This is from my visit to a memory test house. They need an open-top burn-in socket: soldered to a board, opened by pressing its top straight down, and closed by letting go. Their present sockets have lids that hold up the automatic loader. They would take 50,000 a year.

**Chip**
- TSOP type I, 48 leads, JEDEC MO-142 DD.
- Body 18.4 x 12.0 x 1.0 mm, at most 12.2 wide; 20.0 ± 0.2 mm over the lead tips.
- 24 leads an end at 0.5 mm pitch, 0.2 wide and 0.1 to 0.2 thick, with feet 0.5 to 0.7 long.

**Loading**
- The loader pushes with up to 40 N a socket, over 2.5 mm at most, and holds it there.
- It may release a chip 0.8 mm off centre, in either direction.
- Operators must also reach the chip's sides with tweezers.

**Board**
- Glass-epoxy, 1.6 mm thick, through-hole soldered, then washed. Flux must rinse out from underneath.
- Finished holes are 0.7 mm, with centres at least 1.3 mm apart. They will lay out the board to our drawing.
- Nothing may stand out more than 2 mm on the solder side.
- Each socket has 32 x 24 mm of board and 20 mm of height above it.

**Duty**
- Days at a time in an oven at 125 °C, with the chips powered: up to 0.5 A a lead, and 0.5 W a chip, cooled by the oven's air.
- No more than 50 mΩ from lead to board.
- 8,000 openings.

**Cost and shop**
- It should cost us no more than €5 to make.
- We mould and press connectors. There is money for only one new press tool, and our moulds fill quarter-millimetre plastic only where it stands low or runs short.

# The design

## What 48 leads and one push add up to

The longest chip measures 20.2 mm over its tips, so the open contacts must stand wider apart than that. Closed, they must land on feet only 0.5 mm long. Each contact therefore has to rise over the lead and draw back more than half a millimetre.

I aim at about 0.5 N on each lead, to get through the oxide on the tin. That is 24 N on the chip, and the socket must carry it within itself. The loader's 40 N, shared by 48 contacts, leaves 0.8 N to open each one.

## Turning a downward push into a sideways swing

The simplest opener is an arm that sticks outward from each contact and is pushed down. In a 32 mm space it can reach only to 16 mm from the centre, 2.8 mm beyond a spring at 13.2 mm. Turning the spring by 10° takes 5.7 N·mm (worked below), so each arm needs 2.0 N and the socket nearly 100 N. That fails.

An upright lever uses the height instead. Its tip stands 9.35 mm above the turning point and moves out about 1.7 mm for a 10° turn. A curved cam under each end of a sliding cover wedges 24 levers outward in a 2.0 mm stroke. The beaks, which press on the leads, then stand 20.6 mm apart and about 0.4 mm above the seat.

## A flat contact that bends in its own plane

A contact could be bent up from strip. But a 0.15 mm lead lifts the beak only 0.27 mm, including 0.12 mm of preload, so 0.05 mm of springback would shift the force by a fifth. Bending stages would also add to the one press tool we can afford. I choose a flat blank of 0.2 mm strip with no bends, in which the tool sets every height. Changeable punches make the three tails.

The spring is a tall bow at the outer end, about 6 mm along its curve, tapering from 0.5 to 0.4 mm wide.

- **Stiffness:** 127 GPa x 0.2 x 0.45³/12 = 193 N·mm². A 10.2° turn (0.178 rad) takes 0.178 x 193/6 = 5.7 N·mm.
- **Stress when open:** 0.178 x 127,000 x 0.45/(2 x 6) = about 850 MPa. The taper follows the bending moment, so the stress is nearly even. A 4 mm bow would see about 1,270 MPa.
- **Force on a lead:** 0.27 mm of lift at 3.7 mm from the turning point is 0.073 rad, which gives 0.6 N at the beak. The stem gives a little too, so I expect nearer 0.5 N, or 0.37 N where friction holds the beak back.

Phosphor bronze would yield at 850 MPa. Mill-hardened beryllium copper, C17200, yields at 1,100 MPa. It is plated with gold over nickel.

## Three rows of tails

Two rows an end would put the holes 1.0 mm apart along a row, under the 1.3 mm allowed. Three rows, at 7.5, 9.0 and 10.5 mm from the centre, give 1.5 mm. The tails reach 3.1 mm below the board's face. Two pegs, 0.2 mm longer, find the board first. Their diameters differ, so the socket fits only one way round.

## Why the seat is a separate piece

Each contact reaches over the chip's ledge with its beak and under it with its foot, while its tail goes down through the floor. With base and ledge in one piece, no contact could be put in. So the contacts go into an open base, and a seat follows from above.

The seat rests on a raised deck, and its two cross walls stand over the contacts' toes. The beaks' force returns through seat and base to the feet. Low ribs in the base part the feet, and teeth in the seat part the heads. Each slit is 0.24 mm wide for the 0.2 mm strip.

## Catching a chip that falls off centre

Two funnels on the seat open to 22.4 x 15.1 mm at the rim. They narrow to a nest 20.25 mm long and 12.25 mm wide. A lip 0.2 mm high at each end stops the lead tips, and the beaks arch over it. Four cheeks, 11.85 mm apart, centre the chip by its outer leads, which measure 11.7 mm across. The body's edge would be a poorer guide, as it carries mould flash.

Between the funnels about 12 mm of each long side stays low for tweezers. A window in the floor, with a shaft through the base, lets air reach the chip from below.

## Bringing the cover back

The levers push the cover up only while they touch the cams. At rest the cams must stand clear, or they would take force from the leads. So four coil springs hold the cover up, with about 5 N between them at full stroke.

Four hooked legs catch under ledges in the base as the upper stop, by 0.44 mm. The cover's ends land on the base's towers as the lower stop, so the coils are never crushed solid.

## Resin and moulds

Base, seat and cover are injection moulded in PPS with 40 % glass. PBT melts below soldering heat. Nylon moves with moisture: 0.3 % of the nest is 0.06 mm, more than the longest chip has to spare. Filled PPS grows by about 20 ppm/K along its fibres, close to the board.

- **Base:** the ribs are 0.26 mm thick, so they stand only 0.6 mm off the floor. The cover's ledges open downward, which saves slides in the mould.
- **Seat:** a slide at each end forms the teeth. The side windows let the steel reach the snap hooks.
- **Cover:** openings at the corners do the same for its hooks. Faces where the mould halves shut on each other lean 3°.

The springs are coiled from stainless wire. No finished parts are bought.

## Order of assembly

1. Press the contacts into the base from above, one tail type after another.
2. Hold the levers open with a jig and snap the seat home.
3. Drop in the four springs.
4. Push the cover down until its hooks snap.
5. Cycle the socket, then measure resistance and insulation.

## Check against the brief

- **Space, 32 x 24 x 20 mm:** met. It is 28 x 20 mm and 16.7 mm high; the open contacts stay inside the outline.
- **Chip fit:** met in the nest, with 0.05 mm to spare on the greatest length and width. Contact is not met on every chip: the shortest can lie 0.225 mm off centre, with its far tips 9.675 mm from the middle, while the beaks meet 0.2 mm leads at about 9.76 mm. How the beaks land on the thinnest and thickest leads is to be tested.
- **Release 0.8 mm off centre:** met. The largest chip may be 1.1 mm off lengthwise and 1.4 mm across.
- **Stroke under 2.5 mm:** met, at 2.0 mm.
- **Push under 40 N:** to be tested. I estimate 27 to 34 N, depending on friction.
- **Tweezers:** met. The pressed side rails lie 1.2 mm below the seat.
- **Holes 1.3 mm apart:** met, at 1.5 mm.
- **Solder side, 2 mm:** met. Pegs stand out 1.7 mm and tails 1.5 mm.
- **Rinsing:** to be tested; stand-offs leave a 0.3 mm gap.
- **50 mΩ at 0.5 A:** to be tested. About 19 mm of metal at 0.09 mm² and 0.07 µΩ·m takes 15 mΩ.
- **125 °C, 0.5 W and 8,000 openings:** to be tested. The bow works at over three quarters of yield.
- **50,000 a year:** the output of press, moulds and assembly is to be tested. It needs 2.4 million contacts.
- **Thin plastic:** filling is to be tested. The base's ribs stand only 0.6 mm high; the seat's teeth are taller, but run only about 1.3 mm lengthwise.
- **One press tool:** met; only its tail punches change.
- **€5:** not costed. One press tool, flat contacts and snap joints serve it.

I accept some weak spots. The slits need ground blades held to 0.01 mm, and the lead force needs moulded heights within about 0.05 mm. On the shortest chips with the thickest leads, a beak may rest on the toe's corner and not wipe. On 0.10 mm leads the beaks land near the heel, and may miss the flat of the shortest foot. These two I can't leave so, as the brief allows such chips: before release the socket needs stops that close evenly on both ends of the chip before the beaks land, since fixed walls can't centre lengths 0.4 mm apart, and the beaks must be reset to match. Room for such stops is still to be shown, and they add to the cost. The model doesn't have the stops or the reset beaks yet. Nothing latches the cover open. A worn socket has to be unsoldered and replaced whole.

design.py (build123d, millimetres) builds the pieces and their assembly, and ends with product, the parts list, where each made piece names the folder of its shop programs. Its other words: bodies: what moves as one, the first standing still; joins: how the copies of a body hold; joints: a tree, each at 0 in the pose drawn; flexible: thin and springy; stops: copies that meet at the end of a range; followers: pushed along until they touch; springs: their two ends; order: each copy with the way it comes from, and how far; show: about six seconds of the product at work; flexes: a piece that bends as the hinge; part_of: the larger machine; yearly: how many are made in a year; spec: the ratings, loads, sizes and flows of such a product.

FILE: design.py
"""Open-top burn-in socket for a 48-lead TSOP. All pieces but the spring are drawn at their height over the tips of the board pegs."""
from math import radians, tan

from build123d import *


LENGTH, WIDTH, CORNER_R = 28, 20, 0.4
BOARD_Z, TOP_Z = 3.3, 20  # 16.7 high over the board
STROKE = 2
DRAFT, PLAY, WALL, ROOT_R = 0.5, 0.1, 1.1, 0.3
LEAN = 3  # of edges along which the halves of a mould shut on each other

# Chip nest: JEDEC MO-142 DD, TSOP type I, 48 leads at 0.5, body 18.4 x 12.0, span 20.0 +-0.2
PITCH, ROW = 0.5, 24
NEST_W, NEST_L, SEAT_Z = 12.25, 20.25, 14  # from ground steel, and held to 0.02
FLASH_W, FLASH_Z = 12.55, 14.35  # the nest's sides slope out, to leave room for the widest body's mould flash
CHEEK_W, CHEEK_Y, CHEEK_H, CHEEK_RAMP = 11.85, 9.6, 0.1, 0.8  # centre the chip by its four outer leads
LIP_Z = 14.2  # unbroken stop for the tips of the leads, under the beaks

# Seat
RIM_Z, RIM_W, RIM_L, RIM_CHAMFER, RIM_T, RIM_H = 17.5, 15.6, 22.9, 0.7, 0.25, 3.3
FUNNEL = [(SEAT_Z, NEST_W, NEST_L, 0.1), (FLASH_Z, FLASH_W, NEST_L, 0.1), (15.9, 12.8, 20.3, 0.1),  # z, width, length, corner
          (RIM_Z, RIM_W - 2 * RIM_T, RIM_L - 2 * RIM_T, RIM_CHAMFER - 0.15)]
LEDGE_Y, LEDGE_END, LEDGE_W = 6, 10.35, 14.4
NOTCH_W, NOTCH_Z, NOTCH_Y, NOTCH_FALL = 7.1, 16.3, 10.65, 0.95  # its floor is a narrow land, and falls away behind
FLOOR_W, FLOOR_Z = 13.5, 13.1
PAD_W, PAD_L, PAD_Y, PAD_Z = 6.9, 4.4, 4.6, 13.7
MARK, MARK_D, MARK_Y, MARK_DEPTH = 2, 1.5, 5.4, 0.3
WINDOW_W, SIDE_WINDOW_W, WINDOW_L, WINDOW_X, WINDOW_CHAMFER = 2, 2.2, 1.5, 4.55, 0.3
CLIP_T, CLIP_W, CLIP_Z = 0.95, 1.45, 7.2  # tapered hooks under the side windows
CLIP_BARB, CLIP_H, CLIP_RAMP, CLIP_PLAY, CLIP_LIFT = 0.4, 0.8, 0.65, 0.15, 0.15
DOWEL_D, DOWEL_H, DOWEL_Y = 1.4, 0.6, 3.5
COMB_W, COMB_Z, MOUTH_Z = ROW * PITCH, 15.15, 14.9  # window into which the beaks rise and withdraw, and its lower mouth
TOOTH = [(9.9, 12.9), (11, 12.9), (11.05, 14.4), (11.4, 14.6), (11.4, 15.35), (9.9, 15.35)]  # y and z of a tooth between the beaks

# Cover
EDGE_R = 0.15
OPENING_W, OPENING_L, OPENING_R = 16, 23.2, 1  # runs on the funnels with 0.1 of play, so that each cam stays inside its levers
GAP_L, GAP_CHAMFER = 12.3, 0.6
RAIL_X, RAIL_Z = 7.25, 14.8
RAIL_L = 11.3  # 0.3 short, so that a rising rail can't catch under a funnel
RAIL_UNDER_Z, END_UNDER_Z, POST_Y = 12, 14.9, 7.6
PORT_W, PORT_L, PORT_AT = 1.8, 1.2, (8.5, 12.8)
RELIEF_W, RELIEF_DEPTH, RELIEF_Y, RELIEF_Z = 1.9, 0.6, 7.8, 17  # grooves in which the stub of the seat's gate runs free
HOLE_D, HOLE_AT = 1, (9, 9.9)
HOLE_DEPTH = 2.5
DIMPLE_W, DIMPLE_L, DIMPLE_R, DIMPLE_Y, DIMPLE_DEPTH, PIP_D = 1.8, 1.5, 0.5, 12.85, 0.3, 0.9
SCALLOP_R, SCALLOP_X, SCALLOP_DEPTH = 1.65, 10.45, 0.7
LEG_W, LEG_T, HOOK_Z = 1.4, 0.9, 8.4  # tapered legs
LEG_X, LEG_Y = PORT_AT[0] - PLAY, PORT_AT[1] - PORT_L / 2
BARB, HOOK_H, HOOK_RAMP = 0.65, 1.1, 0.9
CAM_W, CAM, CAM_LIP_Z = 12.8, [(11.5, 16.95), (12.6, 18.1), (13.4, 19.25)], 19.3  # arc that wedges the levers outward

# Base
BASE_L, UNDER_Z, SIDE_Z, TRAY_Y, TRAY_R = 27.3, 3.6, 9.5, 7.4, 0.5
BED_Z, DECK_Z, TOWER_Z = UNDER_Z + WALL, FLOOR_Z - WALL, END_UNDER_Z - STROKE
TRENCH_W, DECK_W, DECK_L, DECK_DRAFT = CAM_W, 11.4, 11.6, 5
SLIT = 0.24  # here and in the seat: formed by ground blades, and held to 0.01
LEAD_IN = (0.2, 0.07)  # bevel on the rims of ribs and teeth
# y and z of a rib between the contacts' feet; it stands only 0.6 off the bed, so that it fills
RIB = [(TRAY_Y, 4.4), (13.5, 4.4), (13.4, 5.3), (TRAY_Y, 5.3)]
GUIDE_PLAY, LEG_PLAY = 0.15, 0.4  # of the cover's frame between the towers, and round its hooks
CHANNEL_W, CHANNEL_L, CHANNEL_Y = LEG_W + 2 * PLAY, 1.9, 11.8  # leaves a leg room to bend as its hook passes
STANDOFF_D = 1.6
PEGS = [(-8.2, 1.5), (8.2, 1.2)]  # x and diameter: unlike, so that they key pin 1 on the board

# Contacts, drawn as stamped, so that the beak reaches into the ledge by its preload
STRIP_T, PRELOAD = 0.2, 0.12  # opposite beaks settle 19.35 apart on 0.15 leads, and press with 0.5 N, or 0.37 N against friction
NOSE_Y, BEAK_Z, THROAT_Z = 9.15, 14.55, LIP_Z + 0.05  # the beak arches over the seat's lip
LEVER_Y, LEVER_Z, LEVER_W, LEVER_ROOT_W = 11.6, 17.05, 0.3, 0.55
BOW_Y, BOW_R, BOW_RISE, BOW_Z, KNEE_Z = 13.45, 1.6, 0.2, 9.3, 10.1  # the bow lifts off the bed at the heel, and thickens into a stiff stem at the knee
BOW_W, BOW_TOP_W, STEM_W = 0.5, 0.4, 0.7  # tapered for an even stress
TOE_Y, HEEL_Y, FOOT_Z = 6.4, 11.8, BED_Z + 0.55
TAIL_Z = 0.2  # the pegs enter the board before the tails
TAIL_W, ANCHOR_W, ANCHOR_BITE, ANCHOR_Z = 0.4, 0.7, 0.1, UNDER_Z + 0.7  # two square-backed barbs bite into the ends of the hole
TAIL_ROWS = {"Inner contact": 7.5, "Middle contact": 9, "Outer contact": 10.5}  # for plated holes of 0.7 at 1.5 along a row
SWING_AT, SWING = (12.9, 7.7), 10.2  # the whole bow bends, and the head turns about this point

# Cover springs
SPRING_D, SPRING_WIRE, SPRING_COILS, SPRING_FREE = 1.3, 0.2, 28, 11.6
SPRING_AT, SPRING_Z, POCKET_D = (8.5, 9.25), 4.8, 1.6
SPRING_FITTED = END_UNDER_Z - SPRING_Z
SPIGOT_D, SPIGOT_H = 0.7, 0.6

CONTACT_X = [(i - (ROW - 1) / 2) * PITCH for i in range(ROW)]


def up_from(z):
    return Plane.XY.offset(z)


def down_from(z):
    return -up_from(z)


def corners(x, y):
    return [(sx * x, sy * y) for sy in (1, -1) for sx in (1, -1)]


def contact_places(name):
    """Every third slit of both ends."""
    first = list(TAIL_ROWS).index(name)
    return [Rot(0, 0, end) * Pos(x, 0) for end in (0, 180) for x in CONTACT_X[first::len(TAIL_ROWS)]]


def side_gap():
    """The room over the cover's rails, with the chamfers of the two tall ends."""
    x, y, flare = WIDTH / 2 - GAP_CHAMFER, GAP_L / 2, 2 * GAP_CHAMFER
    side = [(x, -y), (x + flare, -y - flare), (x + flare, y + flare), (x, y)]
    with BuildPart() as gap:
        with BuildSketch(down_from(TOP_Z)):
            Polygon(*side, *[(-u, -v) for u, v in side], align=None)
        extrude(amount=TOP_Z - RAIL_Z, taper=LEAN)
    return gap.part


def ports():
    """The cover's corner openings, which run down to the faces of its hooks."""
    with BuildPart() as pins:
        with BuildSketch(down_from(TOP_Z)):
            with Locations(corners(*PORT_AT)):
                Rectangle(PORT_W, PORT_L)
        extrude(amount=TOP_Z - HOOK_Z, taper=2 * DRAFT)
    return pins.part


def leg_blanks():
    """The cover's legs, before the corner openings cut their hooks free."""
    barb = BARB + PLAY + (END_UNDER_Z - HOOK_Z) * tan(radians(LEAN))
    with BuildPart() as legs:
        with BuildSketch(down_from(END_UNDER_Z)):
            with Locations(corners(LEG_X, LEG_Y + (barb - LEG_T) / 2)):
                Rectangle(LEG_W, LEG_T + barb)
        extrude(amount=END_UNDER_Z - HOOK_Z + HOOK_H, taper=LEAN)
    return legs.part


def windows():
    """The seat's three windows; the outer two run down to the faces of its hooks."""
    with BuildPart() as pins:
        with BuildSketch(down_from(FLOOR_Z)):
            Rectangle(WINDOW_W, WINDOW_L)
            with PolarLocations(WINDOW_X, 2):
                Rectangle(SIDE_WINDOW_W, WINDOW_L)
        extrude(amount=FLOOR_Z - CLIP_Z, taper=DRAFT)
    return pins.part


def clip_blanks():
    """The seat's hooks, before the side windows cut their barbs free."""
    barb = CLIP_BARB + PLAY + (DECK_Z - CLIP_Z) * tan(radians(LEAN))
    with BuildPart() as clips:
        with BuildSketch(down_from(DECK_Z)):
            with PolarLocations(WINDOW_X + SIDE_WINDOW_W / 2 + (CLIP_T - barb) / 2, 2):
                Rectangle(CLIP_T + barb, CLIP_W)
        extrude(amount=DECK_Z - CLIP_Z + CLIP_H, taper=LEAN)
    return clips.part


def octagon(z, width, length, corner):
    with BuildSketch(up_from(z)) as outline:
        Rectangle(width, length)
        chamfer(outline.vertices(), corner)
    return outline.sketch


def well(floor):
    """The room in the seat's two funnels, and between them down to the floor."""
    with BuildPart() as room:
        loft([octagon(*row) for row in FUNNEL], ruled=True)
        with BuildSketch(down_from(RIM_Z)):
            Rectangle(WIDTH, 2 * LEDGE_Y)
        extrude(amount=RIM_Z - floor, taper=DRAFT)
    return room.part


def comb(outline):
    """A rib on each side of every contact, bevelled to lead it in."""
    with BuildPart() as rib:
        with BuildSketch(Plane.YZ):
            Polygon(*outline, align=None)
        extrude(amount=(PITCH - SLIT) / 2)
        flank = rib.faces().sort_by(Axis.X)[-1]
        chamfer(flank.edges(), *LEAD_IN, reference=flank)
        mirror(about=Plane.YZ)
    with BuildPart() as ribs:
        with GridLocations(PITCH, 0, ROW + 1, 1):
            add(rib.part)
        mirror(about=Plane.XZ)
    return ribs.part


def hook_rooms():
    """The rooms in the base's corners, under the ledges that catch the cover's hooks."""
    with BuildPart() as rooms:
        with BuildSketch(up_from(UNDER_Z)):
            with Locations(corners(LEG_X + LEG_W / 2, LEG_Y + BARB)):
                Rectangle(2 * (LEG_W + LEG_PLAY), 2 * (LEG_T + BARB + LEG_PLAY))
        extrude(amount=HOOK_Z - UNDER_Z, taper=LEAN)
    return rooms.part


def make_cover():
    with BuildPart() as cover:
        # Frame, with rails that stand in between the funnels
        with BuildSketch(down_from(TOP_Z)):
            RectangleRounded(WIDTH, LENGTH, CORNER_R)
        extrude(amount=TOP_Z - RAIL_UNDER_Z, taper=DRAFT)
        with BuildSketch(up_from(RAIL_UNDER_Z)):
            RectangleRounded(OPENING_W, OPENING_L, OPENING_R)
        extrude(amount=TOP_Z - RAIL_UNDER_Z, taper=DRAFT, mode=Mode.SUBTRACT)
        fillet(cover.edges().group_by(Axis.Z)[-1], EDGE_R)
        with BuildSketch(down_from(RAIL_Z)):
            with PolarLocations(RAIL_X + WALL / 2, 2):
                Rectangle(WALL, RAIL_L)
        extrude(amount=RAIL_Z - RAIL_UNDER_Z, taper=DRAFT)
        add(side_gap(), mode=Mode.SUBTRACT)
        with BuildSketch(up_from(RAIL_UNDER_Z)):
            with Locations((OPENING_W / 2, RELIEF_Y), (-OPENING_W / 2, -RELIEF_Y)):
                Rectangle(2 * RELIEF_DEPTH, RELIEF_W)
        extrude(amount=RELIEF_Z - RAIL_UNDER_Z, taper=DRAFT, mode=Mode.SUBTRACT)
        # Undersides of the ends, which land on the base's towers
        with BuildSketch(up_from(RAIL_UNDER_Z)):
            with GridLocations(0, 2 * POST_Y + LENGTH, 1, 2):
                Rectangle(2 * WIDTH, LENGTH)
        extrude(amount=END_UNDER_Z - RAIL_UNDER_Z, taper=DRAFT, mode=Mode.SUBTRACT)
        # Cams
        with BuildSketch(Plane.YZ):
            with BuildLine():
                ThreePointArc(*CAM)
                Polyline(CAM[-1], (LENGTH / 2, CAM_LIP_Z), (LENGTH / 2, END_UNDER_Z), (CAM[0][0], END_UNDER_Z), CAM[0])
            make_face()
            mirror(about=Plane.YZ)
        extrude(amount=CAM_W / 2, both=True, mode=Mode.SUBTRACT)
        # Legs with their hooks
        add(leg_blanks())
        for tip in cover.faces().group_by(Axis.Z)[0]:
            nose = max(tip.edges(), key=lambda e: abs(e.center().Y))
            chamfer(cover.edges().sort_by_distance(nose.center())[0], BARB, HOOK_RAMP, reference=cover.faces().sort_by_distance(tip.center())[0])
        add(ports(), mode=Mode.SUBTRACT)
        # Spigots for the springs
        with BuildSketch(down_from(END_UNDER_Z)):
            with Locations(corners(*SPRING_AT)):
                Circle(SPIGOT_D / 2)
        extrude(amount=SPIGOT_H, taper=3)
        # Holes, dimples and scallops in the top
        with BuildSketch(down_from(TOP_Z)):
            with Locations(corners(*HOLE_AT)):
                Circle(HOLE_D / 2)
        extrude(amount=HOLE_DEPTH, taper=DRAFT, mode=Mode.SUBTRACT)
        with BuildSketch(down_from(TOP_Z)):
            with GridLocations(0, 2 * DIMPLE_Y, 1, 2):
                RectangleRounded(DIMPLE_W, DIMPLE_L, DIMPLE_R)
        extrude(amount=DIMPLE_DEPTH, mode=Mode.SUBTRACT)
        with BuildSketch(up_from(TOP_Z - DIMPLE_DEPTH)):
            with GridLocations(0, 2 * DIMPLE_Y, 1, 2):
                Circle(PIP_D / 2)
        extrude(amount=DIMPLE_DEPTH / 2, taper=30)
        with BuildSketch(down_from(RAIL_Z)):
            with PolarLocations(SCALLOP_X, 2):
                Circle(SCALLOP_R)
        extrude(amount=SCALLOP_DEPTH, mode=Mode.SUBTRACT)
    return cover.part


def make_seat():
    under, flank, back, swell = SEAT_Z - WALL, FUNNEL[2][1] / 2, RIM_L / 2 + PLAY, 2 * RIM_H * tan(radians(DRAFT))
    with BuildPart() as seat:
        # Two funnels on their ledges, each with a comb under its notched end wall
        outside = [(under, LEDGE_W, RIM_L - PLAY), (RIM_Z - RIM_H, RIM_W + swell, RIM_L + swell), (RIM_Z, RIM_W, RIM_L)]
        loft([octagon(*row, RIM_CHAMFER) for row in outside], ruled=True)
        with BuildSketch(Plane.YZ):
            Polygon((NEST_L / 2, under), (LENGTH / 2, under), (LENGTH / 2, COMB_Z), (NOTCH_Y, COMB_Z), (NEST_L / 2, MOUTH_Z), align=None)
            mirror(about=Plane.YZ)
        extrude(amount=COMB_W / 2, both=True, mode=Mode.SUBTRACT)
        add(comb(TOOTH))
        add(well(under), mode=Mode.SUBTRACT)
        with BuildSketch(Plane.YZ):
            Polygon((NEST_L / 2, NOTCH_Z), (NOTCH_Y, NOTCH_Z), (back, NOTCH_Z - NOTCH_FALL), (back, RIM_Z), (NEST_L / 2, RIM_Z), align=None)
            mirror(about=Plane.YZ)
        extrude(amount=NOTCH_W / 2, both=True, mode=Mode.SUBTRACT)
        # Lips that stop the chip lengthwise
        with BuildSketch(Plane.YZ):
            Polygon((NEST_L / 2, under), (LEDGE_END, under), (LEDGE_END, LIP_Z), (NEST_L / 2, LIP_Z), align=None)
            mirror(about=Plane.YZ)
        extrude(amount=COMB_W / 2, both=True)
        # Cheeks in the nest's corners
        for end in (Plane.XZ, Plane.XZ.rotated((0, 0, 180))):
            with BuildSketch(end.offset(CHEEK_Y)):
                Polygon((CHEEK_W / 2, SEAT_Z), (flank, SEAT_Z), (flank, SEAT_Z + CHEEK_H + CHEEK_RAMP), (CHEEK_W / 2, SEAT_Z + CHEEK_H), align=None)
                mirror(about=Plane.YZ)
            extrude(amount=LEDGE_END - CHEEK_Y)
        # Floor, with two cross walls that stand on the contacts' toes
        with BuildSketch(down_from(FLOOR_Z)):
            Rectangle(FLOOR_W, 2 * (LEDGE_Y + WALL))
        extrude(amount=FLOOR_Z - FOOT_Z, taper=DRAFT)
        with BuildSketch(up_from(FOOT_Z)):
            Rectangle(WIDTH, 2 * LEDGE_Y)
        extrude(amount=DECK_Z - FOOT_Z, taper=DRAFT, mode=Mode.SUBTRACT)
        fillet([seat.edges().sort_by_distance((0, side * y, z))[0] for side in (1, -1) for y, z in [(LEDGE_Y, DECK_Z), (LEDGE_Y + WALL, under)]], ROOT_R)
        # Pads with their sunk marks
        with BuildSketch(down_from(PAD_Z)) as pads:
            with GridLocations(0, 2 * PAD_Y, 1, 2):
                Rectangle(PAD_W, PAD_L)
        extrude(amount=PAD_Z - FLOOR_Z)
        extrude(pads.sketch, amount=PAD_Z - SEAT_Z, mode=Mode.SUBTRACT)
        with Locations((0, MARK_Y, PAD_Z), (0, -MARK_Y, PAD_Z)):
            Box(MARK, MARK, 2 * MARK_DEPTH, mode=Mode.SUBTRACT)
            Hole(MARK_D / 2, 2 * MARK_DEPTH)
        # Holes for the base's dowels, and two hooks
        with Locations((0, DOWEL_Y, DECK_Z), (0, -DOWEL_Y, DECK_Z)):
            Hole((DOWEL_D + PLAY) / 2, DOWEL_H + PLAY)
        add(clip_blanks())
        for tip in seat.faces(Select.LAST).group_by(Axis.Z)[0]:
            nose = min(tip.edges(), key=lambda e: abs(e.center().X))
            chamfer(seat.edges().sort_by_distance(nose.center())[0], CLIP_BARB, CLIP_RAMP, reference=seat.faces().sort_by_distance(tip.center())[0])
        add(windows(), mode=Mode.SUBTRACT)
        mouths = seat.edges().filter_by(Axis.X).filter_by_position(Axis.Z, FLOOR_Z - PLAY, FLOOR_Z + PLAY)
        chamfer(mouths.filter_by_position(Axis.Y, -WINDOW_L, WINDOW_L), WINDOW_CHAMFER)
    return seat.part


def make_base():
    with BuildPart() as base:
        # Tray with four corner towers
        with BuildSketch(up_from(UNDER_Z)):
            RectangleRounded(WIDTH, BASE_L, CORNER_R)
        extrude(amount=TOWER_Z - UNDER_Z, taper=DRAFT)
        with BuildSketch(down_from(TOWER_Z)):
            Rectangle(2 * WIDTH, 2 * (POST_Y + GUIDE_PLAY))
        extrude(amount=TOWER_Z - SIDE_Z, taper=DRAFT, mode=Mode.SUBTRACT)
        with BuildSketch(down_from(SIDE_Z)):
            RectangleRounded(WIDTH - 2 * WALL, 2 * TRAY_Y, 2 * TRAY_R)
        extrude(amount=SIDE_Z - BED_Z, taper=DRAFT, mode=Mode.SUBTRACT)
        # Hollow deck under the seat, notched for the seat's hooks
        with BuildSketch(up_from(BED_Z)):
            Rectangle(DECK_W, DECK_L)
        extrude(amount=DECK_Z - BED_Z, taper=DECK_DRAFT)
        fillet(base.edges().filter_by_position(Axis.Z, BED_Z - PLAY, BED_Z + PLAY), TRAY_R)
        with BuildSketch(up_from(UNDER_Z)):
            Rectangle(DECK_W - 2 * WALL, DECK_L - 2 * WALL)
        extrude(amount=DECK_Z - WALL - UNDER_Z, taper=DECK_DRAFT, mode=Mode.SUBTRACT)
        with BuildSketch(up_from(UNDER_Z)):
            Rectangle(DECK_W + 2 * TRAY_R, CLIP_W + CLIP_PLAY)
        extrude(amount=CLIP_Z + CLIP_LIFT - UNDER_Z, taper=DRAFT, mode=Mode.SUBTRACT)
        # Air shaft under the middle window
        with BuildSketch(down_from(DECK_Z)):
            Rectangle(WINDOW_W + 2 * WALL, WINDOW_L + 2 * WALL)
        extrude(amount=DECK_Z - UNDER_Z, taper=DRAFT)
        fillet(base.edges().filter_by_position(Axis.Z, DECK_Z - WALL - 0.01, DECK_Z - WALL + 0.01), ROOT_R)
        with BuildSketch(up_from(UNDER_Z)):
            Rectangle(WINDOW_W + PLAY, WINDOW_L + PLAY)
        extrude(amount=DECK_Z - UNDER_Z, taper=DRAFT, mode=Mode.SUBTRACT)
        # Dowels for the seat, and channels for the cover's legs
        with BuildSketch(up_from(DECK_Z)):
            with GridLocations(0, 2 * DOWEL_Y, 1, 2):
                Circle(DOWEL_D / 2)
        extrude(amount=DOWEL_H, taper=DECK_DRAFT)
        with BuildSketch(down_from(TOWER_Z)):
            with Locations(corners(LEG_X, CHANNEL_Y)):
                Rectangle(CHANNEL_W, CHANNEL_L)
        extrude(amount=TOWER_Z - HOOK_Z, taper=LEAN, mode=Mode.SUBTRACT)
        add(hook_rooms(), mode=Mode.SUBTRACT)
        # Spring pockets
        with BuildSketch(down_from(TOWER_Z)):
            with Locations(corners(*SPRING_AT)):
                Circle(POCKET_D / 2)
        extrude(amount=TOWER_Z - SPRING_Z, taper=DRAFT, mode=Mode.SUBTRACT)
        # Trenches for the contacts, with ribs between them and an anchor hole for each
        with BuildSketch(down_from(TOWER_Z)):
            with GridLocations(0, LENGTH + DECK_L + 2 * TRAY_R, 1, 2):
                Rectangle(TRENCH_W, LENGTH)
        extrude(amount=TOWER_Z - BED_Z, taper=DRAFT, mode=Mode.SUBTRACT)
        add(comb(RIB))
        with BuildSketch(up_from(UNDER_Z)):
            with Locations([place * Pos(0, y) for name, y in TAIL_ROWS.items() for place in contact_places(name)]):
                Rectangle(SLIT, ANCHOR_W)
        extrude(amount=WALL, mode=Mode.SUBTRACT)
        # Stand-offs and board pegs
        with BuildSketch(up_from(UNDER_Z)):
            with Locations(corners(*SPRING_AT)):
                Circle(STANDOFF_D / 2)
        extrude(amount=BOARD_Z - UNDER_Z)
        with BuildSketch(down_from(UNDER_Z)):
            for x, d in PEGS:
                with Locations((x, 0)):
                    Circle(d / 2)
        extrude(amount=UNDER_Z)
        chamfer(base.edges().group_by(Axis.Z)[0], 2 * PLAY)
    return base.part


def contact_outline(tail_y):
    """The blank's edge in four runs of corners (y, z, radius), from the tail's tip round and back to it."""
    tip, r = SEAT_Z - PRELOAD, 0.15

    def tail(side):
        steps = [(TAIL_W / 2, TAIL_Z, r), (TAIL_W / 2, UNDER_Z, r), (ANCHOR_W / 2 + ANCHOR_BITE, ANCHOR_Z - r, r),
                 (ANCHOR_W / 2 + ANCHOR_BITE, ANCHOR_Z, 0.05), (ANCHOR_W / 2 - PLAY, ANCHOR_Z, 0.1), (ANCHOR_W / 2 - PLAY, BED_Z, 0.1)]
        return [(tail_y + side * half, z, radius) for half, z, radius in steps]

    return {
        "back": [*tail(1), (HEEL_Y, BED_Z, BOW_R), (BOW_Y, BED_Z + BOW_RISE, BOW_R), (BOW_Y, KNEE_Z, 2 * BOW_R), (LEVER_Y + LEVER_ROOT_W, THROAT_Z, 2 * BOW_R),
                 (LEVER_Y + LEVER_W, LEVER_Z, 0.14), (LEVER_Y, LEVER_Z, 0.14)],
        "head": [(LEVER_Y, BEAK_Z, 2 * r), (NOSE_Y + 0.35, BEAK_Z, 0.4), (NOSE_Y, SEAT_Z + 0.2, 2 * r)],
        "front": [(NOSE_Y, tip, 0.07), (NOSE_Y + 0.15, tip, 0.07), (NOSE_Y + 0.45, THROAT_Z, 2 * r), (LEVER_Y, THROAT_Z, 0.2),
                  (BOW_Y - STEM_W, KNEE_Z, BOW_R), (BOW_Y - BOW_TOP_W, BOW_Z, BOW_R), (BOW_Y - BOW_W, FOOT_Z, BOW_R - 2 * r), (TOE_Y, FOOT_Z, r)],
        "toe": [(TOE_Y, BED_Z, r), *tail(-1)[::-1]],
    }


def make_contact(tail_y):
    outline = sum(contact_outline(tail_y).values(), [])
    with BuildPart() as contact:
        with BuildSketch(Plane.YZ) as blank:
            Polygon(*[(y, z) for y, z, _ in outline], align=None)
            for y, z, radius in outline:
                fillet(blank.vertices().sort_by_distance((y, z))[0], radius)
        extrude(amount=STRIP_T / 2, both=True)
    return contact.part


def make_inner_contact():
    return make_contact(TAIL_ROWS["Inner contact"])


def make_middle_contact():
    return make_contact(TAIL_ROWS["Middle contact"])


def make_outer_contact():
    return make_contact(TAIL_ROWS["Outer contact"])


def make_spring():
    with BuildPart() as spring:
        with BuildSketch():
            Circle(SPRING_D / 2)
            Circle(SPRING_D / 2 - SPRING_WIRE, mode=Mode.SUBTRACT)
        extrude(amount=SPRING_FITTED)
    return spring.part


if __name__ == "__main__":
    inner, middle, outer, spring = make_inner_contact(), make_middle_contact(), make_outer_contact(), make_spring()
    assembly = Compound(children=[
        Location() * make_base(),  # Base-1
        Location() * make_seat(),  # Seat-1
        Location() * make_cover(),  # Cover-1
        *[place * inner for place in contact_places("Inner contact")],  # Inner contact
        *[place * middle for place in contact_places("Middle contact")],  # Middle contact
        *[place * outer for place in contact_places("Outer contact")],  # Outer contact
        *[Location((x, y, SPRING_Z)) * spring for x, y in corners(*SPRING_AT)],  # Spring
    ])

CONTACTS = {f"{name}-{i + 1}": place for name in TAIL_ROWS for i, place in enumerate(contact_places(name))}
SPRINGS = {f"Spring-{i + 1}": at for i, at in enumerate(corners(*SPRING_AT))}

product = {
    "name": "TSOP-48 open-top burn-in socket",
    "yearly": 50000,
    "pieces": {
        **{name: {"folder": name.lower(), "material": "PPS-GF40", "finish": "#38383c plastic"} for name in ("Base", "Seat", "Cover")},  # glass-filled, to grow with board and chip in the oven
        **{name: {"folder": name.lower().replace(" ", "_"), "material": "beryllium copper", "finish": "gold", "flexible": True} for name in TAIL_ROWS},  # C17200 in mill-hardened temper, yield 1,100 MPa
        "Spring": {"folder": "spring", "material": "stainless steel 304", "finish": "stainless steel"},  # hard-drawn spring wire
    },
    "bodies": {"base": ["Base-1", "Seat-1"], "cover": ["Cover-1"], **{f"head of {name}": [name] for name in CONTACTS}},
    "joins": [
        ["Seat-1", "Base-1", "snap"],
        ["Cover-1", "Base-1", "snap"],  # once snapped in, the cover slides, and its hooks are the upper stop
        *[[name, "Base-1", "press"] for name in CONTACTS],  # only the two barbs grip
    ],
    "joints": [
        {"name": "press", "type": "slide", "on": "base", "moves": "cover", "at": [0, 0, TOP_Z], "axis": [0, 0, -1], "range": [0, STROKE]},
        *[{"name": f"head of {name}", "type": "hinge", "on": "base", "moves": f"head of {name}", "flexes": name,
           "at": (place * Pos(0, *SWING_AT)).position, "axis": -place.x_axis.direction, "range": [0, SWING]} for name, place in CONTACTS.items()],
    ],
    "stops": [{"joint": "press", "at": at, "between": ["Cover-1", "Base-1"]} for at in (0, STROKE)],
    "followers": [{"joint": f"head of {name}", "between": [name, "Cover-1"], "toward": -1} for name in CONTACTS],
    "springs": [{"copy": name, "from": ["base", [x, y, SPRING_Z]], "to": ["cover", [x, y, END_UNDER_Z]]} for name, (x, y) in SPRINGS.items()],
    "order": [
        {"put": ["Base-1"]},
        *[{"put": [name for name in CONTACTS if name.startswith(kind)], "from": [0, 0, 1], "travel": TOP_Z} for kind in TAIL_ROWS],
        {"put": ["Seat-1"], "from": [0, 0, 1], "travel": TOP_Z},  # a jig holds the levers open while the lips pass the beaks; the dowels centre the seat on the deck
        {"put": list(SPRINGS), "from": [0, 0, 1], "travel": TOP_Z},
        {"put": ["Cover-1"], "from": [0, 0, 1], "travel": TOP_Z},
    ],
    "show": [{"move": {"press": at}, "seconds": 1.5} for at in (STROKE, 0, STROKE, 0)],
    "part_of": "burn-in board",
    "spec": {
        "size": [LENGTH, WIDTH, TOP_Z], "grams": 6, "range_c": [-40, 150],
        "mates": [["Seat-1", "TSOP-48 nest, JEDEC MO-142 DD", [0, 0, SEAT_Z], [0, 0, 1]], ["Base-1", "through-hole board face", [0, 0, BOARD_Z], [0, 0, -1]]],
        "work": [{"drive": "press", "by": "finger", "out": "head of Inner contact-1", "travel": 10}],  # takes the beaks back to 20.6 apart
        "loads": [{"joint": "press", "newtons": 40}],
    },
}
